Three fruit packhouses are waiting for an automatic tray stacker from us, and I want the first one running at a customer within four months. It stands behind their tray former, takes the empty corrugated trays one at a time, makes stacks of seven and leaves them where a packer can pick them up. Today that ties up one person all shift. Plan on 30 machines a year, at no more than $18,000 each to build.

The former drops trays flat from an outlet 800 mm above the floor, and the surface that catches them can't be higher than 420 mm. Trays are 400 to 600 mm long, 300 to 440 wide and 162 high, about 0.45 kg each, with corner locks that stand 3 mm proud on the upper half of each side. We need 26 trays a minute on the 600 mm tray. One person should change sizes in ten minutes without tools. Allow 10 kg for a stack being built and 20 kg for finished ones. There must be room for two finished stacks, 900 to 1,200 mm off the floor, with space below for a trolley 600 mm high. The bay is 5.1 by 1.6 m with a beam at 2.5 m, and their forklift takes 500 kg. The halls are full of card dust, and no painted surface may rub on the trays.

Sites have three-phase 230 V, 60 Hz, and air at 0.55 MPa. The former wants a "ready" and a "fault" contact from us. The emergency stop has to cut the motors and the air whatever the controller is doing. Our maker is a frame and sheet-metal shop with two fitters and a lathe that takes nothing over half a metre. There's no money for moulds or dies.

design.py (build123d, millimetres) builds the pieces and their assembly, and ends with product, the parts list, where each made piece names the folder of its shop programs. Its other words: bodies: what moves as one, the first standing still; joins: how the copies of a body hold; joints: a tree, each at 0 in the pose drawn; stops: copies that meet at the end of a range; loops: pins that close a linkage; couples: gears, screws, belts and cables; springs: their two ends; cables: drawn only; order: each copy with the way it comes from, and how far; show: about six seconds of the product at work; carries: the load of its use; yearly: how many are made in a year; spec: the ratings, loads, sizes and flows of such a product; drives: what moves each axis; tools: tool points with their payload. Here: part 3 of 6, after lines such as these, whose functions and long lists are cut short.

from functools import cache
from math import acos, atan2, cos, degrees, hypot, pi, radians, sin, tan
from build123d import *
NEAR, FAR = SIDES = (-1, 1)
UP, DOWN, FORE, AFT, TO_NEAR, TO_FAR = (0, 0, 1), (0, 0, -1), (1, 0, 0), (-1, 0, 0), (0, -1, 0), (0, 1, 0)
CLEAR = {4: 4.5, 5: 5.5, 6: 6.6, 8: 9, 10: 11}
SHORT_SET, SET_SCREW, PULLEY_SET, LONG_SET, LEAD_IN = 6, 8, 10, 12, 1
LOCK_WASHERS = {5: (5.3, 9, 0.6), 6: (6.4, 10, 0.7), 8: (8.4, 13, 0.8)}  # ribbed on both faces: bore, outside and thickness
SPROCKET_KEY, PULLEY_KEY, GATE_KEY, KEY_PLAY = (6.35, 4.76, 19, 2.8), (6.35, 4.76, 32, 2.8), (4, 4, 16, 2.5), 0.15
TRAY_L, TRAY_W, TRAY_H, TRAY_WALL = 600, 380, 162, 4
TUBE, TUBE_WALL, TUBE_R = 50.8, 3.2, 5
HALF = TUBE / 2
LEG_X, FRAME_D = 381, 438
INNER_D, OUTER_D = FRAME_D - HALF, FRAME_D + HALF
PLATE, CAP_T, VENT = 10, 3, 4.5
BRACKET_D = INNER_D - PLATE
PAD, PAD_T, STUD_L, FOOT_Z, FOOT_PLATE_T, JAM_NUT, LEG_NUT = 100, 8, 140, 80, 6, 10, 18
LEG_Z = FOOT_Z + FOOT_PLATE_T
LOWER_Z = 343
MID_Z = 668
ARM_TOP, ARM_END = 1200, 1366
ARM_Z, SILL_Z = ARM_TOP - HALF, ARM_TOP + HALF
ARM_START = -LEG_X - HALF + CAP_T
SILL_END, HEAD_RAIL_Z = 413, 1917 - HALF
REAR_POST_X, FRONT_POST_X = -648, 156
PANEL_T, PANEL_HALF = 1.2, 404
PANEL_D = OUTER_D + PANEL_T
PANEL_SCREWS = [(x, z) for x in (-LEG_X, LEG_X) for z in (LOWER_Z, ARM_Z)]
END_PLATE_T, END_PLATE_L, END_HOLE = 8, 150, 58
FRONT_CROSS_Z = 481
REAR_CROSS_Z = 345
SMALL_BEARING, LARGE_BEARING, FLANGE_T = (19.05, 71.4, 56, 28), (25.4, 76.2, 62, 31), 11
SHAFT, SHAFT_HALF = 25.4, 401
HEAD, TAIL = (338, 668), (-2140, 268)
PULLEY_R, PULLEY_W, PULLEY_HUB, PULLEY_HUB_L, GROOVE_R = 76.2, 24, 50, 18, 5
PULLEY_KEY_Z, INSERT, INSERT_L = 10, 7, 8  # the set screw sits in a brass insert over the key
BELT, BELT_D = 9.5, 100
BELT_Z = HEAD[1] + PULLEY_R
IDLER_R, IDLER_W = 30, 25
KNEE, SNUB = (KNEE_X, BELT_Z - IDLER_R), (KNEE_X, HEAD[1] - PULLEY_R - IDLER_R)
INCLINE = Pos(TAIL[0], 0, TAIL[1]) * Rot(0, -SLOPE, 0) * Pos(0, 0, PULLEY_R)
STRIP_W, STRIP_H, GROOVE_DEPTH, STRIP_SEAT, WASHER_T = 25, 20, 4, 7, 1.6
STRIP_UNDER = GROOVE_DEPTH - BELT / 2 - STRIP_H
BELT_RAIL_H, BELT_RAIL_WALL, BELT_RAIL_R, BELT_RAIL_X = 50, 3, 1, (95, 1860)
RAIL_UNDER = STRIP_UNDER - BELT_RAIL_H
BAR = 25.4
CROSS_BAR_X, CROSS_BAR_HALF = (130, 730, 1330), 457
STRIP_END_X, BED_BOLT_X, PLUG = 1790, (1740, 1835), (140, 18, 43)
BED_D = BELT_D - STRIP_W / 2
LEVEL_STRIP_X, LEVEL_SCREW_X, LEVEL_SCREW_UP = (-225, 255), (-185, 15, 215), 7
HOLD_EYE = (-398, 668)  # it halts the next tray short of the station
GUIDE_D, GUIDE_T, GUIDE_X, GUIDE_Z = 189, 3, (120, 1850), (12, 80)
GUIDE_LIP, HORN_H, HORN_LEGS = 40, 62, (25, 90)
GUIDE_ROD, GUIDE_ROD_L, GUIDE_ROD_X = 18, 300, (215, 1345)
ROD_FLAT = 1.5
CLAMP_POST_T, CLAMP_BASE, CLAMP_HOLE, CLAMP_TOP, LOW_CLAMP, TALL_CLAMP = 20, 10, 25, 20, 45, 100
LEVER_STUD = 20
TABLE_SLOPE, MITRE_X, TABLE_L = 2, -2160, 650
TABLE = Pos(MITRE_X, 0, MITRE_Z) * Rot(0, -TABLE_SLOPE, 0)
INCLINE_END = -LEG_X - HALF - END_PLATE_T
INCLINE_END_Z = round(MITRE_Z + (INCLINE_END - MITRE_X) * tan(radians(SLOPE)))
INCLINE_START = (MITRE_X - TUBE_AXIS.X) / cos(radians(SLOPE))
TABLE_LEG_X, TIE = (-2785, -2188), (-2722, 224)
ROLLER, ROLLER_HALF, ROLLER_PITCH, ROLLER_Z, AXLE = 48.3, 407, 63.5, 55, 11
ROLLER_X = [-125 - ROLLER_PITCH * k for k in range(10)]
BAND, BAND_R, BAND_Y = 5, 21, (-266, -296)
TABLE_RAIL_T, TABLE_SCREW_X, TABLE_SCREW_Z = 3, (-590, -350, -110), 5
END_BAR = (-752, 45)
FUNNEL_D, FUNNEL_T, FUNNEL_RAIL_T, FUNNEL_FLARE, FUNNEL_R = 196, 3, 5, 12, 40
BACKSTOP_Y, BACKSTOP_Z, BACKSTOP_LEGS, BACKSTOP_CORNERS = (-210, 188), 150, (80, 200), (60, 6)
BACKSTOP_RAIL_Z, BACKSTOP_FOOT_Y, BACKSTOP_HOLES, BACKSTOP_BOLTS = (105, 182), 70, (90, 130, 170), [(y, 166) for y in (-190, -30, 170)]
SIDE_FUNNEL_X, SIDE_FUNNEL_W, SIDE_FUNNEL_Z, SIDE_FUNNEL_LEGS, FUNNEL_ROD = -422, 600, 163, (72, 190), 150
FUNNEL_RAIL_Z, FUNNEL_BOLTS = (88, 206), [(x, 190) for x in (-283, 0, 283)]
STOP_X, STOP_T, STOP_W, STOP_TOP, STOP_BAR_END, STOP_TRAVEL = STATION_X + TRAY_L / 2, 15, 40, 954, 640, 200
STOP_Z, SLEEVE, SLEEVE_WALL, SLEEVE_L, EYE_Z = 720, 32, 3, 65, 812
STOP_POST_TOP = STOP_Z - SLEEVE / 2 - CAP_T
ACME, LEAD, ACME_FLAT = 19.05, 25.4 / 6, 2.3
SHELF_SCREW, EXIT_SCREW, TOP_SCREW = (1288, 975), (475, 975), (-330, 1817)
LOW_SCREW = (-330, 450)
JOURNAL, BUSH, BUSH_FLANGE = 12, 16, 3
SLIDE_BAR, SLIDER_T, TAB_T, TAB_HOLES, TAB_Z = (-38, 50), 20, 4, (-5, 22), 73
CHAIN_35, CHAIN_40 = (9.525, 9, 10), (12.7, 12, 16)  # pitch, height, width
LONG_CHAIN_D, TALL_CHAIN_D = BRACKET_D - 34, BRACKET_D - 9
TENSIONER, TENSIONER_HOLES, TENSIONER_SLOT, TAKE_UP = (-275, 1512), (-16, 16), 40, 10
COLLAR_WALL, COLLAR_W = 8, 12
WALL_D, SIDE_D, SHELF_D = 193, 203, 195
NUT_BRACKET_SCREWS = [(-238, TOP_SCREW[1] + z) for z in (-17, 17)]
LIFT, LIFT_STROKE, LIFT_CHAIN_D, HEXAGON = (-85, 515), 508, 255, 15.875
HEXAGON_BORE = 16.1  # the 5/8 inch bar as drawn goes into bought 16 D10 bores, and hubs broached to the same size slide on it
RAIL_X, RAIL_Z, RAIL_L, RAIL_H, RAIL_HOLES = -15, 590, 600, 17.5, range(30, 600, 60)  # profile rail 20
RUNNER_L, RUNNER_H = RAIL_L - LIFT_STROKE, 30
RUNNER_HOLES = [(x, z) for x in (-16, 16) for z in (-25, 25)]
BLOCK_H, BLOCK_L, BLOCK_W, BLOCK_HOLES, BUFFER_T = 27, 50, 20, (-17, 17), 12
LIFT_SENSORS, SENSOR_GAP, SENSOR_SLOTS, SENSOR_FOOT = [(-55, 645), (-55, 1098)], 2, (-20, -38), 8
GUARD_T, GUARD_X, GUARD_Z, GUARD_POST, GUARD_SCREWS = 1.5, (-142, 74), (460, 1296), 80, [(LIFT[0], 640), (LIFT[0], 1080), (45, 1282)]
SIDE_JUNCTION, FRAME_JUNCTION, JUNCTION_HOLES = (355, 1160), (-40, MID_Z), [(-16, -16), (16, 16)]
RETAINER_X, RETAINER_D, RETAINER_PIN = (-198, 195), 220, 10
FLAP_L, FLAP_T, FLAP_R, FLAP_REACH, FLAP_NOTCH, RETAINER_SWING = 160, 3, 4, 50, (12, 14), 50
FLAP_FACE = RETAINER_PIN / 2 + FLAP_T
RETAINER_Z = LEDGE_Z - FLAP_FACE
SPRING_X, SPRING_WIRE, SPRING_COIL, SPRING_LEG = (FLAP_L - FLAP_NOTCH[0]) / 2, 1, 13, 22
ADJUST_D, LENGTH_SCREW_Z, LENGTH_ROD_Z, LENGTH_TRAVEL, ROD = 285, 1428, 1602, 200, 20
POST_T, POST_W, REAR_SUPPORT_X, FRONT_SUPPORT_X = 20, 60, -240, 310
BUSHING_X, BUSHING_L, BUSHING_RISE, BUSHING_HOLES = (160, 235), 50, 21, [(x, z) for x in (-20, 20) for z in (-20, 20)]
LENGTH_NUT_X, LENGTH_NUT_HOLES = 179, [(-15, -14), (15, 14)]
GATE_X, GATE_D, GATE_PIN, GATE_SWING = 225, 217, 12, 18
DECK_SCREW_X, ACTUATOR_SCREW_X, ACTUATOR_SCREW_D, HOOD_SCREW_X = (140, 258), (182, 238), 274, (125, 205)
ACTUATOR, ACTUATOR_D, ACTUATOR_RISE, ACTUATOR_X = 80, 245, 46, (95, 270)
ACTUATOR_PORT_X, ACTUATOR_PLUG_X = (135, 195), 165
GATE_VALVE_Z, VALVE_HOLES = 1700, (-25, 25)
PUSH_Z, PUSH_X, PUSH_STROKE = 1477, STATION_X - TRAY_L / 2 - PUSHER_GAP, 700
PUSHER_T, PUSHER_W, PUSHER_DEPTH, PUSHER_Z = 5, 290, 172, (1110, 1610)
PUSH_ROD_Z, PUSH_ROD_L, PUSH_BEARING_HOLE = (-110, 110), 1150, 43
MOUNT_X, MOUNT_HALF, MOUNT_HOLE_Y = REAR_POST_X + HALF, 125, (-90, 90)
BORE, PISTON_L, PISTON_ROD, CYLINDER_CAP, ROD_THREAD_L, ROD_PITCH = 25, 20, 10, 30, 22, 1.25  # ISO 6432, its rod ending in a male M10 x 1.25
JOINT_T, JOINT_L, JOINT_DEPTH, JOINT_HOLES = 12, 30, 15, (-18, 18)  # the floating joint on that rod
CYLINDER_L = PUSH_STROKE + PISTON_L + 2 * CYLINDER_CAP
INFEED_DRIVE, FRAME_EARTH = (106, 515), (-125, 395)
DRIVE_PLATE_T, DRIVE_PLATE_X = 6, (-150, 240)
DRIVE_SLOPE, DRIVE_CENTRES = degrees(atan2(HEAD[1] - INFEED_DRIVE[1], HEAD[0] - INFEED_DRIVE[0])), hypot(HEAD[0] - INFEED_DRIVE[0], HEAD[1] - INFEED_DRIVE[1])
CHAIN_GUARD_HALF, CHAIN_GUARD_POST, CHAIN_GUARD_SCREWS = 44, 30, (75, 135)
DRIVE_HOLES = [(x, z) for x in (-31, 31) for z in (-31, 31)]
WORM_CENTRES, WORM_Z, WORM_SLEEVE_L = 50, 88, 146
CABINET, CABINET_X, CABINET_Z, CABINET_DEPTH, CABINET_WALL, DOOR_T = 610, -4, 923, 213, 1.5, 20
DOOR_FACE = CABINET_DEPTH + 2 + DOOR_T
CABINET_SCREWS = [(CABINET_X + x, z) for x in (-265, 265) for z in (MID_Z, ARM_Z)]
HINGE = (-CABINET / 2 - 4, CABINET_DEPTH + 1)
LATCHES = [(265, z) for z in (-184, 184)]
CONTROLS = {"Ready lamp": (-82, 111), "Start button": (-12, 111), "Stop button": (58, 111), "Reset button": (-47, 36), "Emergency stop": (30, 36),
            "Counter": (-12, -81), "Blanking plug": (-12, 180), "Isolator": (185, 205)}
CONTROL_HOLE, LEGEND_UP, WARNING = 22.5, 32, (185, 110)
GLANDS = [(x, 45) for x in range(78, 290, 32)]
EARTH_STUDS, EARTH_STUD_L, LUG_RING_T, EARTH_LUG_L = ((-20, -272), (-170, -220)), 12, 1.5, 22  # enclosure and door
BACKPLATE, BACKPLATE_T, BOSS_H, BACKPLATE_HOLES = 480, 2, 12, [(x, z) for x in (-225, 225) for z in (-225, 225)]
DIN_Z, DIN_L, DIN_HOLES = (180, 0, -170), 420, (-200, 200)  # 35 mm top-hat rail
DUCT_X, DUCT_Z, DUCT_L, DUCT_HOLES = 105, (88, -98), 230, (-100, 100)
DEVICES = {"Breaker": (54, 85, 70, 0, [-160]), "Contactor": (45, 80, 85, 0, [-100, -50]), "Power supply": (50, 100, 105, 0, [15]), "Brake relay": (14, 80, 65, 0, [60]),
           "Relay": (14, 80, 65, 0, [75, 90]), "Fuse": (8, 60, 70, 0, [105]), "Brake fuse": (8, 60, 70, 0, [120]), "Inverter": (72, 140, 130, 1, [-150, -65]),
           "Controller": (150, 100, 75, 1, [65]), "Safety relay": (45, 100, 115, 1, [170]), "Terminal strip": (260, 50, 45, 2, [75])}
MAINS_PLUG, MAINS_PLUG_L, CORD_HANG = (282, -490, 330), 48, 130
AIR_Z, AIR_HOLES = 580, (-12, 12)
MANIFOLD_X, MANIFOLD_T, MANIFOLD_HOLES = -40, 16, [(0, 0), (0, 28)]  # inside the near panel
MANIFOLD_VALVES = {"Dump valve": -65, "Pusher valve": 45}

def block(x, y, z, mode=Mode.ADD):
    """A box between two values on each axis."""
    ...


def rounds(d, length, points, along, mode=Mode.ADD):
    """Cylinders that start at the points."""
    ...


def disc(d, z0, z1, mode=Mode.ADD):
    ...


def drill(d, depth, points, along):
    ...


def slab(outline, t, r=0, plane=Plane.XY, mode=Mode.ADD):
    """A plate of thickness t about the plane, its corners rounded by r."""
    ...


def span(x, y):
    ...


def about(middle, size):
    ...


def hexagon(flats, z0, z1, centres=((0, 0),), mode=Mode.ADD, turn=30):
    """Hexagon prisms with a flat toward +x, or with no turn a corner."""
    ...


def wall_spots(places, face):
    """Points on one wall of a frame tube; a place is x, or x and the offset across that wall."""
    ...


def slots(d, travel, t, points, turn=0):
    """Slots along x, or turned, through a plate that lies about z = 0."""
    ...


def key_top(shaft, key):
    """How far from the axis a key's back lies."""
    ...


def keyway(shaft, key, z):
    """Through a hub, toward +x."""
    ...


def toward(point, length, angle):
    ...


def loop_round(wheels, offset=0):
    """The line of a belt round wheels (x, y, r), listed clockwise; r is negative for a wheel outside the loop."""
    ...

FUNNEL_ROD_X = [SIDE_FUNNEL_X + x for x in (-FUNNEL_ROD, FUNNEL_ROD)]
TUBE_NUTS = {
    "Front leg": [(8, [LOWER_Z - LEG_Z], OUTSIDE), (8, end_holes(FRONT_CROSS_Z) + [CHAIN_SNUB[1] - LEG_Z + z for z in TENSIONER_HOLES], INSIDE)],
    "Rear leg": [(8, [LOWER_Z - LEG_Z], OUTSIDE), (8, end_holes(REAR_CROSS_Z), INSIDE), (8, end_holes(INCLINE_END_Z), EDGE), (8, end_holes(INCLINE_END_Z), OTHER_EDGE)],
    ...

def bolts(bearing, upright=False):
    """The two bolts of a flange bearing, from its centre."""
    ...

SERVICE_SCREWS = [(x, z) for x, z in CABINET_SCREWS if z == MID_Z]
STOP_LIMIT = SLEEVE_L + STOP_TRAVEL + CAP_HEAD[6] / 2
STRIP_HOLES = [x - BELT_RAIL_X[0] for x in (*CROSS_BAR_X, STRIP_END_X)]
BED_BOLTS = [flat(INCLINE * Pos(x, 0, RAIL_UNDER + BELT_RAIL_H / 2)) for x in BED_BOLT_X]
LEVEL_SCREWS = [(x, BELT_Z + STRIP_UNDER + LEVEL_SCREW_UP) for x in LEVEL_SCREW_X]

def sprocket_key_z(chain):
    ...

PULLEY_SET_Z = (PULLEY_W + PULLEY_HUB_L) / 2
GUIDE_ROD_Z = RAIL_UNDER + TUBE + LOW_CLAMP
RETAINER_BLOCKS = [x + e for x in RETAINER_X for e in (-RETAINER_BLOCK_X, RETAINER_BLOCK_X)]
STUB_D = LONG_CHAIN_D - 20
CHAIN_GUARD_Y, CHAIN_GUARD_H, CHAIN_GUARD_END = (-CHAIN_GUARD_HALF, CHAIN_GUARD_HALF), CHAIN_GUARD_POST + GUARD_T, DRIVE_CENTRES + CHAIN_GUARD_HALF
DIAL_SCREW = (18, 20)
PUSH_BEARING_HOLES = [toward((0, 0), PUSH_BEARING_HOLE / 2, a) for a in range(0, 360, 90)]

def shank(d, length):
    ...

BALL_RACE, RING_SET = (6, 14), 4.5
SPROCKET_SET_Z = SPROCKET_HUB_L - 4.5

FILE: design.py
def riding_block(width, bore, holes):
    block(about(0, BUSHING_L), about(0, width), (0, 2 * BUSHING_RISE - 1))
    drill(bore, BUSHING_L, [(-BUSHING_L / 2, 0, BUSHING_RISE)], FORE)
    drill(6, 12, [(x, y, 0) for x, y in holes], UP)


NUT_BLOCK_HOLES = [(x, y) for x, _ in LENGTH_NUT_HOLES for _, y in LENGTH_NUT_HOLES]


@cache
def make_length_nut():
    with BuildPart() as p:
        riding_block(42, ACME + 0.1, NUT_BLOCK_HOLES)
        chamfer(p.edges().filter_by(Axis.X).filter_by(GeomType.LINE).group_by(Axis.Z)[-1], 8)
    return p.part


@cache
def make_ball_bushing():
    with BuildPart() as p:
        riding_block(54, ROD + 0.04, BUSHING_HOLES)
        for y in about(0, 54):
            block(about(0, BUSHING_L), about(y, 20), (18, 50), Mode.SUBTRACT)
    return p.part


LENGTH_ROD_X = (REAR_SUPPORT_X - POST_T / 2, FRONT_SUPPORT_X + POST_T / 2)


@cache
def make_length_rod():
    with BuildPart() as p:
        disc(ROD, 0, LENGTH_ROD_X[1] - LENGTH_ROD_X[0])
        chamfer(p.edges().filter_by(GeomType.CIRCLE), 1)
    return p.part


DIAL_L = 34


@cache
def make_position_dial():
    with BuildPart() as p:
        block(about(0, 52), about(0, 56), (0, DIAL_L))
        fillet(p.edges().filter_by(Axis.Z), 5)
        disc(34, DIAL_L, DIAL_L + 8)
        disc(ACME + 0.2, 0, DIAL_L + 8, Mode.SUBTRACT)
        drill(CLEAR[4], DIAL_L, [(DIAL_SCREW[0], y, 0) for y in (-DIAL_SCREW[1], DIAL_SCREW[1])] + [(-DIAL_SCREW[0], DIAL_SCREW[1], 0)], UP)
    return p.part


@cache
def make_profile_rail():
    with BuildPart() as p:
        block((0, RAIL_L), (-10, 10), (0, RAIL_H))
        for y in (-10, 10):
            block((0, RAIL_L), about(y, 5), (7, 12), Mode.SUBTRACT)
        with Locations(*((x, 0, RAIL_H) for x in RAIL_HOLES)):
            CounterBoreHole(3, 4.75, 8.5)
    return p.part


@cache
def make_runner():
    with BuildPart() as p:
        block(about(0, RUNNER_L), (-22, 22), (4.6, RUNNER_H))
        block(about(0, RUNNER_L), about(0, 20.1), (0, RAIL_H + 0.05), Mode.SUBTRACT)
        for y in (-10, 10):
            block(about(0, RUNNER_L), about(y, 4.9), (7.05, 11.95))
        drill(5, 8, [(z, x, RUNNER_H) for x, z in RUNNER_HOLES], DOWN)
    return p.part


SPRING_FOOT = (RETAINER_D - SIDE_D - SPRING_WIRE / 2, -25)
# The other leg bears on top of the flap, at the edge of its notch.
SPRING_ROOT = (0, SPRING_COIL / 2)
SPRING_TIP = toward(SPRING_ROOT, SPRING_LEG, degrees(atan2(FLAP_FACE + SPRING_WIRE / 2 - SPRING_ROOT[1], FLAP_NOTCH[1])))


@cache
def make_retainer_spring():
    """The coils are drawn as one ring"""
    with BuildPart() as p:
        rounds(SPRING_COIL + SPRING_WIRE, 8, [(-4, 0, 0)], FORE)
        for x, root, tip in ((-3, SPRING_ROOT, SPRING_TIP), (3, toward((0, 0), SPRING_COIL / 2 - 0.6, -10), SPRING_FOOT)):
            start, end = Vector(x, *root), Vector(x, *tip)
            rounds(SPRING_WIRE, (end - start).length, [start], end - start)
        drill(SPRING_COIL - SPRING_WIRE, 8, [(-4, 0, 0)], FORE)
    return p.part


# The gate actuator is the same way up and upside down. Its origin lies on the output, and its y points outward.
ACTUATOR_HUB, ACTUATOR_SET_Z = 24, ACTUATOR_RISE + 6


@cache
def make_gate_actuator():
    offset = ACTUATOR_D - GATE_D
    with BuildPart() as p:
        rounds(ACTUATOR, ACTUATOR_X[1] - ACTUATOR_X[0], [(ACTUATOR_X[0] - GATE_X, offset, 0)], FORE)
        fillet(p.edges().filter_by(GeomType.CIRCLE), 4)
        block((-55, 25), (-13, offset + 37), about(0, 2 * ACTUATOR_RISE))
        rounds(10, 18, [(x - GATE_X, offset + 35, 0) for x in (*ACTUATOR_PORT_X, ACTUATOR_PLUG_X)], TO_FAR)
        disc(ACTUATOR_HUB + 0.1, -ACTUATOR_RISE, ACTUATOR_RISE, Mode.SUBTRACT)
        for way in (-1, 1):
            drill(6, 14, [(x - GATE_X, ACTUATOR_SCREW_D - GATE_D, way * ACTUATOR_RISE) for x in ACTUATOR_SCREW_X], (0, 0, -way))
    return p.part


@cache
def make_actuator_hub():
    with BuildPart() as p:
        disc(ACTUATOR_HUB, -ACTUATOR_RISE, ACTUATOR_RISE + 12)
        disc(GATE_PIN, -ACTUATOR_RISE, ACTUATOR_RISE + 12, Mode.SUBTRACT)
        keyway(GATE_PIN, GATE_KEY, (-ACTUATOR_RISE, ACTUATOR_RISE + 12))
        drill(6, ACTUATOR_HUB, [(0, 0, ACTUATOR_SET_Z)], FORE)
    return p.part


VALVE_T = 24


@cache
def make_gate_valve():
    with BuildPart() as p:
        block(about(0, 44), about(0, 70), (0, VALVE_T))
        fillet(p.edges().filter_by(Axis.Z), 3)
        drill(CLEAR[4], VALVE_T, [(0, y, 0) for y in VALVE_HOLES], UP)
        rounds(10, 8, [(x, 35, VALVE_T / 2) for x in (-12, 12)] + [(0, -43, VALVE_T / 2)], TO_FAR)
    return p.part


@cache
def make_push_bearing():
    with BuildPart() as p:
        disc(32, 0, 80)
        disc(54, 0, 8)
        disc(ROD + 0.04, 0, 80, Mode.SUBTRACT)
        drill(CLEAR[5], 8, [(x, y, 0) for x, y in PUSH_BEARING_HOLES], UP)
    return p.part


@cache
def make_push_rod():
    with BuildPart() as p:
        shank(ROD, PUSH_ROD_L)
        chamfer(p.edges().filter_by(GeomType.CIRCLE), 1)
        drill(6, 18, [(0, 0, 0)], DOWN)
    return p.part


BARREL, NOSE_L = 27, 22


@cache
def make_cylinder():
    with BuildPart() as p:
        shank(BARREL, CYLINDER_L)
        rounds(32, CYLINDER_CAP, [(0, 0, -CYLINDER_CAP), (0, 0, -CYLINDER_L)], UP)
        rounds(12, 30, [(0, 0, -CYLINDER_CAP / 2), (0, 0, CYLINDER_CAP / 2 - CYLINDER_L)], TO_NEAR)
        disc(22, 0, NOSE_L)
        disc(BORE, CYLINDER_CAP - CYLINDER_L, -CYLINDER_CAP, Mode.SUBTRACT)
        disc(PISTON_ROD + 0.06, -CYLINDER_CAP, NOSE_L, Mode.SUBTRACT)
    return p.part


PISTON_REACH = PUSH_X - PUSHER_T - JOINT_L + JOINT_DEPTH - MOUNT_X + PLATE


@cache
def make_piston():
    with BuildPart() as p:
        disc(BORE - 0.06, CYLINDER_CAP - CYLINDER_L, CYLINDER_CAP - CYLINDER_L + PISTON_L)
        disc(PISTON_ROD, CYLINDER_CAP - CYLINDER_L, PISTON_REACH)
    return p.part


@cache
def make_rod_joint():
    """Its threaded boss floats in the flange, so the rod takes no side load; both are drawn as one"""
    with BuildPart() as p:
        block(about(0, 60), about(0, 37), (-JOINT_T, 0))
        hexagon(17, -JOINT_L, -JOINT_T)
        drill(PISTON_ROD, JOINT_DEPTH + 2, [(0, 0, -JOINT_L)], UP)
        drill(6, JOINT_T, [(x, 0, 0) for x in JOINT_HOLES], DOWN)
    return p.part


SWITCH, SWITCH_L = 7, 24
SWITCH_OUT = (BARREL + SWITCH) / 2


@cache
def make_cylinder_switch():
    with BuildPart() as p:
        rounds(SWITCH, SWITCH_L, [(SWITCH_OUT, 0, -SWITCH_L / 2)], UP)
    return p.part


@cache
def make_switch_band():
    held = [(0, 0, BARREL / 2), (SWITCH_OUT, 0, SWITCH / 2)]
    with BuildPart() as p:
        extrude(Face(loop_round(held, 0.5), [loop_round(held)]), 4, both=True)
    return p.part


# A gear motor's z is its output axis, from the mounting face; the motor stands along y on a NEMA 56C flange.

MOTOR_GLAND = (132, WORM_Z + 97)


def gear_motor(length):
    def on_worm(d, y0, y1, mode=Mode.ADD):
        rounds(d, y1 - y0, [(WORM_CENTRES, y0, WORM_Z)], TO_FAR, mode)

    disc(110, 0, 14)
    disc(66, 0, 46)
    slab(span((-58, 82), (-60, 68)), 84, 16, Plane.XY.offset(WORM_Z))
    on_worm(70, 60, 100)
    on_worm(165, 100, 122)
    on_worm(145, 122, 122 + length)
    on_worm(152, 50 + length, 130 + length)
    block(about(WORM_CENTRES, 80), (150, 240), (WORM_Z + 50, WORM_Z + 110))
    rounds(20, 18, [(WORM_CENTRES, *MOTOR_GLAND)], TO_FAR)
    rounds(16, 10, [(WORM_CENTRES + x, 90, WORM_Z + z) for x in (-52.75, 52.75) for z in (-52.75, 52.75)], TO_FAR)
    disc(35.1, 0, WORM_SLEEVE_L, Mode.SUBTRACT)
    disc(82, *about(WORM_Z, 28), Mode.SUBTRACT)
    on_worm(20.1, -52, 100 + length, Mode.SUBTRACT)
    on_worm(71, 150, 270, Mode.SUBTRACT)
    drill(8, 14, [(x, y, 0) for x, y in DRIVE_HOLES], UP)


def motor_rotor(length):
    rounds(20, 148 + length, [(0, -50, 0)], TO_FAR)
    rounds(70, 110, [(0, 155, 0)], TO_FAR)


LIFT_MOTOR_L, INFEED_MOTOR_L = 290, 220


@cache
def make_lift_motor():
    with BuildPart() as p:
        gear_motor(LIFT_MOTOR_L)
    return p.part


@cache
def make_infeed_motor():
    with BuildPart() as p:
        gear_motor(INFEED_MOTOR_L)
    return p.part


@cache
def make_rotor(length):
    """The rotor, with the worm on its shaft."""
    with BuildPart() as p:
        motor_rotor(length)
    return p.part


WORM_SET_Z = WORM_SLEEVE_L - 7


@cache
def make_worm_wheel():
    with BuildPart() as p:
        disc(35, 2, WORM_SLEEVE_L)
        disc(78, *about(WORM_Z, 24))
        hexagon(HEXAGON_BORE, 0, WORM_SLEEVE_L, mode=Mode.SUBTRACT)
        drill(6, 20, [(0, 0, WORM_SET_Z)], FORE)
    return p.part


# ---------------------------------------------------------------- sensors and air

SENSOR_T, LIFT_SENSOR_T = 22, RUNNER_H - SENSOR_GAP


@cache
def make_tray_sensor():
    """Its lens lies in the side that looks up."""
    with BuildPart() as p:
        block((-9, 9), (-14, 14), (0, SENSOR_T))
        fillet(p.edges().filter_by(Axis.Z), 2)
        drill(CLEAR[4], SENSOR_T, [(0, 0, 0)], UP)
    return p.part


@cache
def make_lift_sensor():
    """The sensing face is the top of its head. The foot is slotted, to set the switching point."""
    with BuildPart() as p:
        block((-9, 9), (-9, 9), (0, LIFT_SENSOR_T))
        block((-9, 9), (SENSOR_SLOTS[1] - 12, 0), (0, SENSOR_FOOT))
        fillet(p.edges().filter_by(Axis.Z).group_by(Axis.Y)[0], 2)
        slots(CLEAR[4], TAKE_UP, SENSOR_FOOT, [(0, y) for y in SENSOR_SLOTS], 90)
    return p.part


@cache
def make_stop_eye():
    with BuildPart() as p:
        shank(18, STOP_T - 1)
        block((-10, 10), (-50, 12), (0, 24))
        fillet(p.edges().filter_by(Axis.Z).filter_by(lambda e: e.length > 20), 4)
    return p.part


JUNCTION_T = 28


@cache
def make_junction_box():
    with BuildPart() as p:
        block(about(0, 56), about(0, 60), (0, JUNCTION_T))
        fillet(p.edges().filter_by(Axis.Z), 4)
        drill(CLEAR[4], JUNCTION_T, [(x, y, 0) for x, y in JUNCTION_HOLES], UP)
    return p.part


AIR_T = 46


def air_unit(width):
    """A modular body with 1/4 NPT ports to its left and right."""
    block(about(0, width), about(0, 44), (0, AIR_T))
    drill(CLEAR[5], AIR_T, [(0, y, 0) for y in AIR_HOLES], UP)


@cache
def make_lock_out_valve():
    with BuildPart() as p:
        air_unit(30)
        rounds(24, 34, [(0, -22, AIR_T - 14)], TO_NEAR)
    return p.part


@cache
def make_filter_regulator():
    with BuildPart() as p:
        air_unit(44)
        rounds(30, 44, [(0, -22, AIR_T / 2)], TO_NEAR)
        rounds(10, 58, [(0, -22, AIR_T / 2)], TO_NEAR)
    return p.part


@cache
def make_dump_valve():
    with BuildPart() as p:
        air_unit(70)
    return p.part


@cache
def make_pusher_valve():
    with BuildPart() as p:
        air_unit(110)
    return p.part


# The manifold's x runs forward and its y down.
MANIFOLD_SCREWS = [(x, -z) for x, z in MANIFOLD_HOLES]
VALVE_SCREWS = [(x, y) for x in MANIFOLD_VALVES.values() for y in AIR_HOLES]


@cache
def make_manifold():
    with BuildPart() as p:
        block(about(0, 210), (-36, 24), (0, MANIFOLD_T))
        drill(6, 12, [(x, y, 0) for x, y in MANIFOLD_SCREWS], UP)
        drill(5, 12, [(x, y, MANIFOLD_T) for x, y in VALVE_SCREWS], DOWN)
    return p.part


@cache
def make_grommet(hole, wall):
    with BuildPart() as p:
        disc(hole, -wall, 0)
        disc(hole + 6, 0, 2.5)
        disc(hole + min(3, hole / 10), -wall - 2, -wall)
        disc(hole - 6, -wall - 2, 2.5, Mode.SUBTRACT)
    return p.part


# ---------------------------------------------------------------- control cabinet
# Its origin is the middle of its back; x runs to the right, y up and z toward the operator.

HINGE_Y, GLAND_PLATE, CABINET_LIP = (-220, 220), 5, 20


@cache
def make_enclosure():
    inside = CABINET - 2 * CABINET_WALL
    with BuildPart() as p:
        block(about(0, CABINET), about(0, CABINET), (0, CABINET_DEPTH))
        fillet(p.edges().filter_by(Axis.Z), 3)
        block(about(0, inside), about(0, inside), (CABINET_WALL, CABINET_DEPTH - CABINET_WALL), Mode.SUBTRACT)
        block(about(0, CABINET - 2 * CABINET_LIP), about(0, CABINET - 2 * CABINET_LIP), (CABINET_DEPTH / 2, CABINET_DEPTH), Mode.SUBTRACT)
        block((GLANDS[0][0] - 20, GLANDS[-1][0] + 20), (-CABINET / 2, GLAND_PLATE - CABINET / 2), about(GLANDS[0][1], 50))
        drill(16, GLAND_PLATE, [(x, -CABINET / 2, z) for x, z in GLANDS], TO_FAR)
        rounds(16, BOSS_H, [(x, y, CABINET_WALL) for x, y in BACKPLATE_HOLES], UP)
        drill(6, BOSS_H, [(x, y, CABINET_WALL) for x, y in BACKPLATE_HOLES], UP)
        rounds(6, EARTH_STUD_L, [(*EARTH_STUDS[0], CABINET_WALL)], UP)
        drill(CLEAR[8], CABINET_WALL, [(x - CABINET_X, z - CABINET_Z, 0) for x, z in CABINET_SCREWS], UP)
        for y in HINGE_Y:
            block((HINGE[0], -CABINET / 2), (y - 25, y), (CABINET_DEPTH - 20, CABINET_DEPTH))
            rounds(7, 25, [(HINGE[0], y - 25, HINGE[1])], TO_FAR)
            rounds(4, 45, [(HINGE[0], y - 25, HINGE[1])], TO_FAR)
    return p.part


LATCH, LATCH_T = 20, 4


@cache
def make_door():
    inside = CABINET - 2 * CABINET_WALL
    with BuildPart() as p:
        block(about(0, CABINET), about(0, CABINET), (DOOR_FACE - DOOR_T, DOOR_FACE))
        fillet(p.edges().filter_by(lambda e: e.center().Z > DOOR_FACE - DOOR_T + 1), 3)
        block(about(0, inside - 1), about(0, inside - 1), (0, DOOR_FACE - CABINET_WALL), Mode.SUBTRACT)
        drill(CONTROL_HOLE, CABINET_WALL, [(x, y, DOOR_FACE) for x, y in CONTROLS.values()], DOWN)
        rounds(6, EARTH_STUD_L, [(*EARTH_STUDS[1], DOOR_FACE - CABINET_WALL)], DOWN)
        rounds(LATCH + 8, DOOR_T + 3, [(x, y, DOOR_FACE + 3) for x, y in LATCHES], DOWN)
        drill(LATCH + 0.1, DOOR_T + 3, [(x, y, DOOR_FACE + 3) for x, y in LATCHES], DOWN)
        for y in HINGE_Y:
            block((HINGE[0], 1 - CABINET / 2), (y, y + 25), (HINGE[1] + 1, DOOR_FACE - 5))
            rounds(7, 25, [(HINGE[0], y, HINGE[1])], TO_FAR)
            drill(4.1, 25, [(HINGE[0], y, HINGE[1])], TO_FAR)
    return p.part


@cache
def make_door_latch():
    """A quarter-turn insert, with its cam behind the enclosure's lip."""
    lip = CABINET_DEPTH - CABINET_WALL
    with BuildPart() as p:
        disc(LATCH, lip - LATCH_T, DOOR_FACE + 2)
        block((0, 32), (-8, 8), (lip - LATCH_T, lip))
        block((-1.5, 1.5), (-8, 8), (DOOR_FACE - 1, DOOR_FACE + 2), Mode.SUBTRACT)
    return p.part


@cache
def make_earth_lug():
    with BuildPart() as p:
        disc(12, 0, LUG_RING_T)
        block((0, EARTH_LUG_L), (-3, 3), (0, LUG_RING_T))
        block((10, EARTH_LUG_L), (-3, 3), (0, 6))
        disc(6.4, 0, LUG_RING_T, Mode.SUBTRACT)
    return p.part


@cache
def make_cable_clip(w, h):
    """A pad, with a tie round the cables that run along x."""
    with BuildPart() as p:
        block(about(0, 16), about(0, w + 6), (0, 1.2))
        slab(span(about(0, w + 2.4), (0.2, h + 1.2)), 5, 0.5, Plane.YZ)
        slab(span(about(0, w), (1.2, h)), 16, 2, Plane.YZ, Mode.SUBTRACT)
    return p.part


CONTROL_BARREL = 14


def operator(d=29, height=8):
    """The bezel and threaded barrel of a 22 mm control."""
    shank(22, CONTROL_BARREL)
    disc(d, 0, height)


@cache
def make_push_button():
    with BuildPart() as p:
        operator()
        disc(23, 0, 16)
        fillet(p.edges().group_by(Axis.Z)[-1], 2)
    return p.part


@cache
def make_mushroom(d):
    with BuildPart() as p:
        operator()
        disc(22, 0, 22)
        disc(d, 20, 32)
        fillet(p.edges().group_by(Axis.Z)[-1], 6)
    return p.part


@cache
def make_blanking_plug():
    with BuildPart() as p:
        operator(38, 3)
        chamfer(p.edges().group_by(Axis.Z)[-1], 1.5)
    return p.part


@cache
def make_counter():
    with BuildPart() as p:
        operator()
        slab(span(about(0, 54), about(0, 54)), 10, 4, Plane.XY.offset(5))
        block((-20, 20), (0, 20), (9, 10), Mode.SUBTRACT)
        rounds(7, 2, [(x, -14, 10) for x in (-15, -5, 5, 15)], UP)
    return p.part


@cache
def make_isolator():
    with BuildPart() as p:
        operator()
        slab(span(about(0, 96), about(0, 92)), 8, 6, Plane.XY.offset(4))
        disc(70, 0, 22)
        slab(span((-38, 32), about(0, 16)), 16, 7, Plane.XY.offset(30))
    return p.part


@cache
def make_control_back(size, depth):
    """What is screwed on to a control behind the door: a lock ring, contact blocks or the isolator's switch."""
    with BuildPart() as p:
        block(about(0, size), about(0, size), (-depth, 0))
        disc(22, -CONTROL_BARREL, 0, Mode.SUBTRACT)
    return p.part


SIGN_T = 1


@cache
def make_sign(w, h):
    with BuildPart() as p:
        slab(span(about(0, w), about(0, h)), SIGN_T, 2, Plane.XY.offset(SIGN_T / 2))
    return p.part


@cache
def make_stop_disc():
    with BuildPart() as p:
        disc(62, 0, SIGN_T)
        disc(CONTROL_HOLE, 0, SIGN_T, Mode.SUBTRACT)
    return p.part


@cache
def make_gland():
    with BuildPart() as p:
        shank(16, 8)
        hexagon(19, 0, 3.5)
        disc(15.2, 3.5, 25)
        disc(21.2, 5.5, 20)
        disc(10.5, -8, 25, Mode.SUBTRACT)
    return p.part

@cache
def make_mains_plug():
    """A locking plug to NEMA L15-20; its cord leaves at z = 0."""
    with BuildPart() as p:
        shank(42, MAINS_PLUG_L)
        chamfer(p.edges().sort_by(Axis.Z)[-1], 9)
        with Locations((0, 0, -MAINS_PLUG_L)):
            with PolarLocations(11.5, 4):
                Box(1.8, 8, 17, align=(Align.CENTER, Align.CENTER, Align.MAX))
    return p.part


DIN_H = 7.5


@cache
def make_din_rail():
    with BuildPart() as p:
        slab([(-17.5, DIN_H), (-17.5, DIN_H - 1), (-13.5, DIN_H - 1), (-13.5, 0), (13.5, 0), (13.5, DIN_H - 1), (17.5, DIN_H - 1), (17.5, DIN_H),
              (12.5, DIN_H), (12.5, 1), (-12.5, 1), (-12.5, DIN_H)], DIN_L, plane=Plane.YZ)
        drill(CLEAR[4], 1, [(x, 0, 0) for x in DIN_HOLES], UP)
    return p.part


DUCT_H, SLOT_PITCH = 60, 15


@cache
def make_duct():
    with BuildPart() as p:
        block(about(0, DUCT_L), (-20, 20), (0, DUCT_H))
        block(about(0, DUCT_L), (-19, 19), (1, DUCT_H), Mode.SUBTRACT)
        with Locations((0, 0, DUCT_H / 2)):
            with GridLocations(SLOT_PITCH, 0, DUCT_L // SLOT_PITCH, 1):
                Box(7, 40, 40, mode=Mode.SUBTRACT)
        drill(CLEAR[4], 1, [(x, 0, 0) for x in DUCT_HOLES], UP)
    return p.part


@cache
def make_device(name):
    """A device on the rail, with its spring clip and a terminal step above and below."""
    w, h, depth = DEVICES[name][:3]
    with BuildPart() as p:
        block(about(0, w), about(0, h), (3, 0.7 * depth))
        block(about(0, w), about(0, 0.6 * h), (3, depth))
        block(about(0, w), (-17.5, 17.5), (DIN_H - 1, DIN_H), Mode.SUBTRACT)
        block(about(0, w), (-16.9, 16.9), (0, DIN_H), Mode.SUBTRACT)
    return p.part


@cache
def make_tray():
    """A corrugated produce tray with locked corners, hand holes and tapered stacking tabs."""
    half_l, half_w = TRAY_L / 2, TRAY_W / 2 - 3
    with BuildPart() as p:
        block((-half_l, half_l), (-half_w, half_w), (0, TRAY_H))
        block(about(0, TRAY_L - 4 * TRAY_WALL), about(0, 2 * (half_w - TRAY_WALL)), (TRAY_WALL, TRAY_H), Mode.SUBTRACT)
        slab(span((-180, 180), (TRAY_H - 36, TRAY_H + 20)), TRAY_W, 2, Plane.XZ, Mode.SUBTRACT)
        slab(span((-38, 38), (68, 96)), TRAY_L, 11, Plane.YZ, Mode.SUBTRACT)
        for end in (-1, 1):
            block((end * (half_l - 3 * TRAY_WALL), end * half_l), (-39, 39), (0, 11), Mode.SUBTRACT)
            slab([(-35, TRAY_H), (35, TRAY_H), (29, TRAY_H + 10), (-29, TRAY_H + 10)], 2 * TRAY_WALL, plane=Plane.YZ.offset(end * (half_l - TRAY_WALL)))
            for side in SIDES:
                slab(span(sorted((end * (half_l - 66), end * (half_l - 1))), (TRAY_H - 78, TRAY_H - 1)), 3, 10, Plane.XZ.offset(side * (half_w + 1.5)))
    return p.part


# ---------------------------------------------------------------- where each copy stands

def at(x, y, z, z_dir=UP, x_dir=None):
    return Location(Plane((x, y, z), x_dir or (TO_FAR if z_dir[0] else FORE), z_dir))


def standing(s, d, t, x=0, z=0):
    """A plate along the machine, from d outward."""
    return at(x, s * (d + t / 2), z, TO_NEAR)


def outward(s, x, d, z, x_dir=FORE):
    return at(x, s * d, z, (0, s, 0), x_dir)


def inward(s, x, d, z):
    return at(x, s * d, z, (0, -s, 0))


def on(places, points, z):
    """Screws in a pattern on each of the places."""
    return [place * Pos(x, y, z) for place in places for x, y in points]


def on_lock_washers(places, d):
    return on(places, [(0, 0)], LOCK_WASHERS[d][2])


def grubs(places, shaft, z, length=SET_SCREW):
    """A set screw in each hub, its tip on the shaft."""
    return [place * at(shaft / 2 + length, 0, z, FORE) for place in places]


def keys(places, shaft, key, z):
    """A key in each hub, under its set screw."""
    return [place * at(shaft / 2 - key[3], 0, z, FORE, UP) for place in places]


def rings(housings):
    """The inner rings of bearings on cross shafts, their set screws underneath."""
    return [place * Rot(0, 0, 90 * place.z_axis.direction.Y) for place in housings]


# Where a piece is on both sides, the near side's copy of each pair comes first.
AT = {}

# Side frames and feet
AT["Front leg"] = [at(LEG_X, s * FRAME_D, LEG_Z, (0, s, 0), UP) for s in SIDES]
AT["Rear leg"] = [at(-LEG_X, s * FRAME_D, LEG_Z, (0, s, 0), UP) for s in SIDES]
AT["Lower rail"] = [at(HALF - LEG_X, s * FRAME_D, LOWER_Z, TO_NEAR) for s in SIDES]
AT["Mid rail"] = [outward(s, HALF - LEG_X, FRAME_D, MID_Z) for s in SIDES]
AT["Arm"] = [outward(s, ARM_START, FRAME_D, ARM_Z) for s in SIDES]
AT["Sill"] = [at(REAR_POST_X, s * FRAME_D, SILL_Z, TO_NEAR) for s in SIDES]
AT["Head rail"] = [at(REAR_POST_X, s * FRAME_D, HEAD_RAIL_Z, TO_NEAR) for s in SIDES]
AT["Rear post"] = [at(REAR_POST_X, s * FRAME_D, SILL_Z, TO_NEAR, UP) for s in SIDES]
AT["Mid post"] = [at(-LEG_X, s * FRAME_D, SILL_Z + HALF, TO_NEAR, UP) for s in SIDES]
AT["Front post"] = [at(FRONT_POST_X, s * FRAME_D, SILL_Z + HALF, TO_NEAR, UP) for s in SIDES]
AT["Tube cap"] = [at(x, s * FRAME_D, z, FORE) for s in SIDES for x, z in ((ARM_START - CAP_T / 2, ARM_Z), (ARM_END + CAP_T / 2, ARM_Z), (SILL_END + CAP_T / 2, SILL_Z))]
FEET = [(x, s * FRAME_D) for s in SIDES for x in (LEG_X, -LEG_X, *TABLE_LEG_X)]
AT["Foot plate"] = [Pos(x, y, FOOT_Z + FOOT_PLATE_T / 2) for x, y in FEET]
AT["Foot pad"] = [Pos(x, y, PAD_T / 2) for x, y in FEET]
AT["Foot stud"] = [Pos(x, y, STUD_L) for x, y in FEET]
AT["Leg nut"], AT["Foot nut"] = ([at(x, y, z, DOWN) for x, y in FEET] for z in (FOOT_Z - JAM_NUT + LEG_NUT, FOOT_Z - JAM_NUT))
AT["Bearing plate"] = [standing(s, BRACKET_D, PLATE, *shaft) for s in SIDES for shaft in (HEAD, TAIL)]
AT["Hanger"] = [standing(s, BRACKET_D, PLATE, *SHELF_SCREW) for s in SIDES]
AT["Exit bracket"] = [standing(s, BRACKET_D, PLATE, *EXIT_SCREW) for s in SIDES]
AT["Bar bracket"], AT["Bush bracket"] = ([standing(s, BRACKET_D, PLATE, *screw) for s in SIDES] for screw in (LOW_SCREW, TOP_SCREW))
AT["Drive plate"] = [standing(FAR, OUTER_D - DRIVE_PLATE_T, DRIVE_PLATE_T)]
AT["Near panel"], AT["Far panel"], AT["Service panel"] = ([standing(s, OUTER_D, PANEL_T)] for s in (NEAR, FAR, FAR))
AT["Panel screw"] = [outward(s, x, PANEL_D, z) for s in SIDES for x, z in PANEL_SCREWS]
AT["Service screw"] = [outward(FAR, x, PANEL_D, z) for x, z in SERVICE_SCREWS]
CROSSES = ((-LEG_X, REAR_CROSS_Z), (LEG_X, FRONT_CROSS_Z))
AT["Cross member"] = [at(x, END_PLATE_T - INNER_D, z, FORE) for x, z in CROSSES]
AT["End plate"] = [standing(s, INNER_D - END_PLATE_T, END_PLATE_T, x, z) for x, z in CROSSES for s in SIDES]
AT["Cross member screw"] = [inward(s, x, INNER_D - END_PLATE_T, z + e) for x, z in CROSSES for s in SIDES for e in (-END_HOLE, END_HOLE)]

# Tray stop
AT["Stop post"] = [at(LEG_X, 0, FRONT_CROSS_Z + HALF, TO_NEAR, UP)]
AT["Post cap"] = [Pos(LEG_X, 0, STOP_POST_TOP + CAP_T / 2)]
AT["Stop sleeve"] = AT["Stop bar"] = [Pos(STOP_X + STOP_T, 0, STOP_Z)]
AT["Tray stop"] = [at(STOP_X + STOP_T / 2, 0, STOP_Z, FORE)]
AT["Stop eye"] = [at(STOP_X + STOP_T, 0, EYE_Z, FORE)]
AT["Limit screw"] = [at(STOP_X + STOP_T + STOP_LIMIT, 0, STOP_Z - BAR / 2, DOWN)]
AT["Stop cap"] = [Pos(STOP_BAR_END, 0, STOP_Z)]
AT["Sleeve nut"] = [outward(FAR, STOP_X + STOP_T + SLEEVE_L / 2, SLEEVE / 2, STOP_Z)]
AT["Stop lever"] = [outward(FAR, STOP_X + STOP_T + SLEEVE_L / 2, BAR / 2 + LEVER_STUD, STOP_Z)]

# Infeed frame
AT["Incline tube"] = [INCLINE * at(INCLINE_START, s * FRAME_D, RAIL_UNDER + HALF, TO_NEAR) for s in SIDES]
AT["Near table tube"], AT["Far table tube"] = ([TABLE * at(-TABLE_L, s * FRAME_D, 0, TO_NEAR)] for s in SIDES)
AT["End leg"], AT["Tail leg"] = ([at(x, s * FRAME_D, LEG_Z, TO_NEAR, UP) for s in SIDES] for x in TABLE_LEG_X)
AT["Table cap"] = [TABLE * at(-TABLE_L - CAP_T / 2, s * FRAME_D, 0, FORE) for s in SIDES]
AT["Incline plate"] = [at(INCLINE_END + END_PLATE_T / 2, s * FRAME_D, INCLINE_END_Z, FORE) for s in SIDES]
AT["Incline screw"] = [at(INCLINE_END, s * FRAME_D, INCLINE_END_Z + e, AFT) for s in SIDES for e in (-END_HOLE, END_HOLE)]
AT["Tie tab"] = [standing(s, BRACKET_D, PLATE, *TIE) for s in SIDES]
AT["Tie rod"] = [at(TIE[0], 0, TIE[1], UP, TO_FAR)]
AT["Tie screw"] = [outward(s, TIE[0], INNER_D, TIE[1]) for s in SIDES]
AT["Cross bar"] = [INCLINE * at(x, 0, RAIL_UNDER - BAR / 2, UP, TO_FAR) for x in CROSS_BAR_X]
AT["Cross bar screw"] = [INCLINE * at(x, s * FRAME_D, RAIL_UNDER - BAR, DOWN) for s in SIDES for x in CROSS_BAR_X]

# Rivet nuts, and the tube that each sits in
NUT_TUBES = {}
for tube, rows in TUBE_NUTS.items():
    for k, place in enumerate(AT[tube], 1):
        for d, places, face in rows:
            for point in wall_spots(places, face):
                name = f"M{d} rivet nut"
                AT.setdefault(name, []).append(place * at(*point, face))
                NUT_TUBES[f"{name}-{len(AT[name])}"] = f"{tube}-{k}"

# Belts, their bed and their drive
AT["Belt rail"] = [INCLINE * Pos(BELT_RAIL_X[0], s * BELT_D, RAIL_UNDER + BELT_RAIL_H / 2) for s in SIDES]
AT["Incline strip"] = [INCLINE * Pos(BELT_RAIL_X[0], s * BELT_D, STRIP_UNDER) for s in SIDES]
AT["Rail plug"] = [INCLINE * Pos(STRIP_END_X, s * BELT_D, STRIP_UNDER - BELT_RAIL_WALL - PLUG[2] / 2) for s in SIDES]
AT["Strip washer"] = on(AT["Incline strip"], [(x, 0) for x in STRIP_HOLES], STRIP_SEAT)
AT["Strip screw"] = on(AT["Incline strip"], [(x, 0) for x in STRIP_HOLES[:-1]], STRIP_SEAT + WASHER_T)
AT["Strip end screw"] = on(AT["Incline strip"], [(STRIP_HOLES[-1], 0)], STRIP_SEAT + WASHER_T)
AT["Bed plate"] = [standing(s, BED_D - PLATE, PLATE) for s in SIDES]
AT["Bed bolt"] = [inward(s, x, BED_D - PLATE, z) for s in SIDES for x, z in BED_BOLTS]
AT["Bed nut"] = [outward(s, x, BED_D + STRIP_W, z) for s in SIDES for x, z in BED_BOLTS]
AT["Bed bush"] = [inward(s, HEAD[0], BED_D - PLATE, HEAD[1]) for s in SIDES]
AT["Shaft collar"] = [outward(s, HEAD[0], BED_D - PLATE - BUSH_FLANGE - 0.5 - COLLAR_W / 2, HEAD[1]) for s in SIDES]
AT["Shaft collar screw"] = grubs(AT["Shaft collar"], SHAFT, 0)
AT["Level strip"] = [Pos(LEVEL_STRIP_X[0], s * BELT_D, BELT_Z + STRIP_UNDER) for s in SIDES]
AT["Level strip screw"] = [inward(s, x, BED_D - PLATE, z) for s in SIDES for x, z in LEVEL_SCREWS]
AT["Belt idler"] = AT["Belt idler race"] = [outward(s, x, BELT_D, z) for s in SIDES for x, z in (KNEE, SNUB)]
AT["Belt idler screw"] = on(AT["Belt idler"], [(0, 0)], IDLER_W / 2)
AT["Conveyor shaft"], AT["Tail shaft"] = ([at(x, 0, z, FORE)] for x, z in (HEAD, TAIL))
AT["Pulley"] = [outward(s, x, BELT_D, z) for x, z in (HEAD, TAIL) for s in SIDES] + [outward(NEAR, TAIL[0], -BAND_Y[0], TAIL[1])]
AT["Pulley key"] = keys(AT["Pulley"], SHAFT, PULLEY_KEY, PULLEY_KEY_Z)
AT["Pulley insert"] = grubs(AT["Pulley"], PULLEY_HUB - 1, PULLEY_SET_Z, 0)
AT["Pulley set screw"] = grubs(AT["Pulley"], 2 * key_top(SHAFT, PULLEY_KEY), PULLEY_SET_Z, PULLEY_SET)
AT["Shaft bearing"] = [inward(s, x, BRACKET_D, z) for x, z in (HEAD, TAIL) for s in SIDES]
AT["Shaft bearing ring"] = rings(AT["Shaft bearing"])
AT["Shaft bearing screw"] = on(AT["Shaft bearing"], bolts(LARGE_BEARING), FLANGE_T)
AT["Shaft ring screw"] = grubs(AT["Shaft bearing ring"], SHAFT, LARGE_BEARING[3] - RING_SET, SHORT_SET)
AT["Belt"] = [at(0, s * BELT_D, 0, TO_NEAR) for s in SIDES]
AT["Head sprocket"], AT["Drive sprocket"] = ([inward(FAR, x, LONG_CHAIN_D, z)] for x, z in (HEAD, INFEED_DRIVE))
AT["Head key"] = keys(AT["Head sprocket"], SHAFT, SPROCKET_KEY, sprocket_key_z(CHAIN_35))
AT["Head set screw"] = grubs(AT["Head sprocket"], 2 * key_top(SHAFT, SPROCKET_KEY), SPROCKET_SET_Z, SHORT_SET)
AT["Drive set screw"] = grubs(AT["Drive sprocket"], HEXAGON, SPROCKET_SET_Z)
AT["Infeed chain"] = [at(0, LONG_CHAIN_D, 0, TO_NEAR)]
AT["Stub shaft"] = [outward(FAR, INFEED_DRIVE[0], STUB_D, INFEED_DRIVE[1], UP)]
for drive, (x, z) in (("Infeed", INFEED_DRIVE), ("Lift", LIFT)):
    AT[f"{drive} motor"] = AT[f"{drive} worm wheel"] = [outward(FAR, x, PANEL_D, z, AFT)]
    AT[f"{drive} rotor"] = on(AT[f"{drive} motor"], [(WORM_CENTRES, 0)], WORM_Z)
AT["Worm wheel set screw"] = grubs(AT["Infeed motor"] + AT["Lift motor"], HEXAGON, WORM_SET_Z)
AT["Motor screw"] = [inward(FAR, x + u, OUTER_D - DRIVE_PLATE_T, z + v) for x, z in (INFEED_DRIVE, LIFT) for u, v in DRIVE_HOLES]
CHAIN_GUARD_D = OUTER_D - DRIVE_PLATE_T - GUARD_POST - GUARD_T
AT["Chain guard"] = [inward(FAR, INFEED_DRIVE[0], CHAIN_GUARD_D, INFEED_DRIVE[1]) * Rot(0, 0, DRIVE_SLOPE)]
AT["Chain guard end"] = [AT["Chain guard"][0] * at(GUARD_T / 2 - CHAIN_GUARD_HALF, 0, 0, FORE)]
AT["Chain guard back"] = [AT["Chain guard"][0] * Rot(0, 0, -90)]
for name, z in (("Drive post", -GUARD_T - GUARD_POST), ("Chain guard post", 0), ("Chain guard screw", CHAIN_GUARD_H)):
    AT[name] = on(AT["Chain guard"], [(x, 0) for x in CHAIN_GUARD_SCREWS], z)

# Roller table, funnel and guides
AT["Table rail"] = [TABLE * standing(s, INNER_D - TABLE_RAIL_T, TABLE_RAIL_T) for s in SIDES]
AT["Table rail screw"] = [TABLE * inward(s, x, INNER_D - TABLE_RAIL_T, TABLE_SCREW_Z) for s in SIDES for x in TABLE_SCREW_X]
AT["Roller"] = AT["Roller axle"] = [TABLE * at(x, 0, ROLLER_Z, TO_FAR) for x in ROLLER_X]
AT["Roller band"] = [TABLE * at(x, BAND_Y[(k + 1) % 2], ROLLER_Z, TO_NEAR) for k, x in enumerate(ROLLER_X[:-1])]
AT["Table band"] = [at(0, BAND_Y[0], 0, TO_NEAR)]
AT["End bar"] = [TABLE * at(END_BAR[0], 0, END_BAR[1], FORE)]
AT["End bar lock washer"] = [TABLE * outward(s, END_BAR[0], INNER_D, END_BAR[1]) for s in SIDES]
AT["End bar screw"] = on_lock_washers(AT["End bar lock washer"], 8)
BACKSTOP_X, FUNNEL_BACK_D = END_BAR[0] + BAR / 2 + FUNNEL_RAIL_T, FUNNEL_D + FUNNEL_T + FUNNEL_RAIL_T
AT["Backstop rail"] = [TABLE * at(BACKSTOP_X - FUNNEL_RAIL_T / 2, 0, 0, FORE)]
AT["Backstop screw"] = [TABLE * at(BACKSTOP_X, y, END_BAR[1], FORE) for y in BACKSTOP_HOLES]
AT["Backstop"] = [TABLE * at(BACKSTOP_X + FUNNEL_T, 0, BACKSTOP_Z, UP, TO_NEAR)]
AT["Backstop bolt"] = [TABLE * at(BACKSTOP_X + FUNNEL_T, y, z, FORE) for y, z in BACKSTOP_BOLTS]
AT["Backstop nut"] = [TABLE * at(BACKSTOP_X - FUNNEL_RAIL_T, y, z, AFT) for y, z in BACKSTOP_BOLTS]
AT["Funnel rail"] = [TABLE * standing(FAR, FUNNEL_D + FUNNEL_T, FUNNEL_RAIL_T, SIDE_FUNNEL_X)]
AT["Side funnel"] = [TABLE * at(SIDE_FUNNEL_X, FUNNEL_D, SIDE_FUNNEL_Z, UP, AFT)]
AT["Funnel bolt"] = [TABLE * inward(FAR, SIDE_FUNNEL_X + x, FUNNEL_D, z) for x, z in FUNNEL_BOLTS]
AT["Funnel nut"] = [TABLE * outward(FAR, SIDE_FUNNEL_X + x, FUNNEL_BACK_D, z) for x, z in FUNNEL_BOLTS]
AT["Funnel rod"] = [TABLE * at(x, FUNNEL_BACK_D, HALF + TALL_CLAMP, UP, TO_FAR) for x in FUNNEL_ROD_X]
AT["Funnel screw"] = [TABLE * inward(FAR, x, FUNNEL_D + FUNNEL_T, HALF + TALL_CLAMP) for x in FUNNEL_ROD_X]
AT["Guide"] = [INCLINE * at(sum(GUIDE_X) / 2, s * GUIDE_D, 0, UP, (s, 0, 0)) for s in SIDES]
AT["Guide horn"] = [INCLINE * at(GUIDE_X[0], s * GUIDE_D, GUIDE_Z[0] + HORN_H / 2, AFT, (0, 0, -s)) for s in SIDES]
AT["Guide rod"] = [INCLINE * at(x, s * (GUIDE_D + GUIDE_T), GUIDE_ROD_Z, UP, (0, s, 0)) for s in SIDES for x in GUIDE_ROD_X]
AT["Clamp post"] = [INCLINE * at(x, s * FRAME_D, RAIL_UNDER + TUBE, TO_NEAR) for s in SIDES for x in GUIDE_ROD_X]
AT["Tall clamp post"] = [TABLE * at(x, FRAME_D, HALF, TO_NEAR) for x in FUNNEL_ROD_X]
CLAMPS = [(place, LOW_CLAMP) for place in AT["Clamp post"]] + [(place, TALL_CLAMP) for place in AT["Tall clamp post"]]
AT["Clamp post screw"] = [place * at(x, CLAMP_BASE, 0, TO_FAR) for place, _ in CLAMPS for x in (-CLAMP_HOLE, CLAMP_HOLE)]
LEVER_TURNS = (215, 95, 90, 90, 90, 90)
AT["Guide lever"] = [place * at(0, height + GUIDE_ROD / 2 - ROD_FLAT + LEVER_STUD, 0, TO_FAR) * Rot(0, 0, turn) for (place, height), turn in zip(CLAMPS, LEVER_TURNS)]
AT["Tray sensor"] = [INCLINE * at(CROSS_BAR_X[-1] - BAR / 2, 0, RAIL_UNDER - BAR / 2, AFT), at(SHELF_SCREW[0] + SLIDE_BAR[0] - BAR / 2, 0, SHELF_SCREW[1] + SLIDE_BAR[1], AFT)]
AT["Tray sensor"] += [inward(NEAR, HOLD_EYE[0], BED_D - PLATE, HOLD_EYE[1])]
AT["Tray sensor screw"] = on(AT["Tray sensor"], [(0, 0)], SENSOR_T)

# Lift sides
AT["Near side plate"], AT["Far side plate"] = ([standing(s, WALL_D, PLATE)] for s in SIDES)
AT["Nut bracket"] = [standing(s, SIDE_D, PLATE, *TOP_SCREW) for s in SIDES]
AT["Nut bracket screw"] = [outward(s, x, SIDE_D + PLATE, z) for s in SIDES for x, z in NUT_BRACKET_SCREWS]
AT["Retainer flap"] = AT["Retainer pin"] = [at(x, s * RETAINER_D, RETAINER_Z, UP, (-s, 0, 0)) for s in SIDES for x in RETAINER_X]
AT["Retainer spring"] = on(AT["Retainer flap"], [(SPRING_X, 0)], 0)
AT["Retainer block"] = [outward(s, x, SIDE_D, RETAINER_Z, UP) for s in SIDES for x in RETAINER_BLOCKS]
AT["Retainer screw"] = on(AT["Retainer block"], [(x, 0) for x in BLOCK_HOLES], BLOCK_H)
AT["Profile rail"] = [outward(s, RAIL_X, SIDE_D, RAIL_Z, UP) for s in SIDES]
AT["Rail screw"] = on(AT["Profile rail"], [(x, 0) for x in RAIL_HOLES], RAIL_H - 8.5)
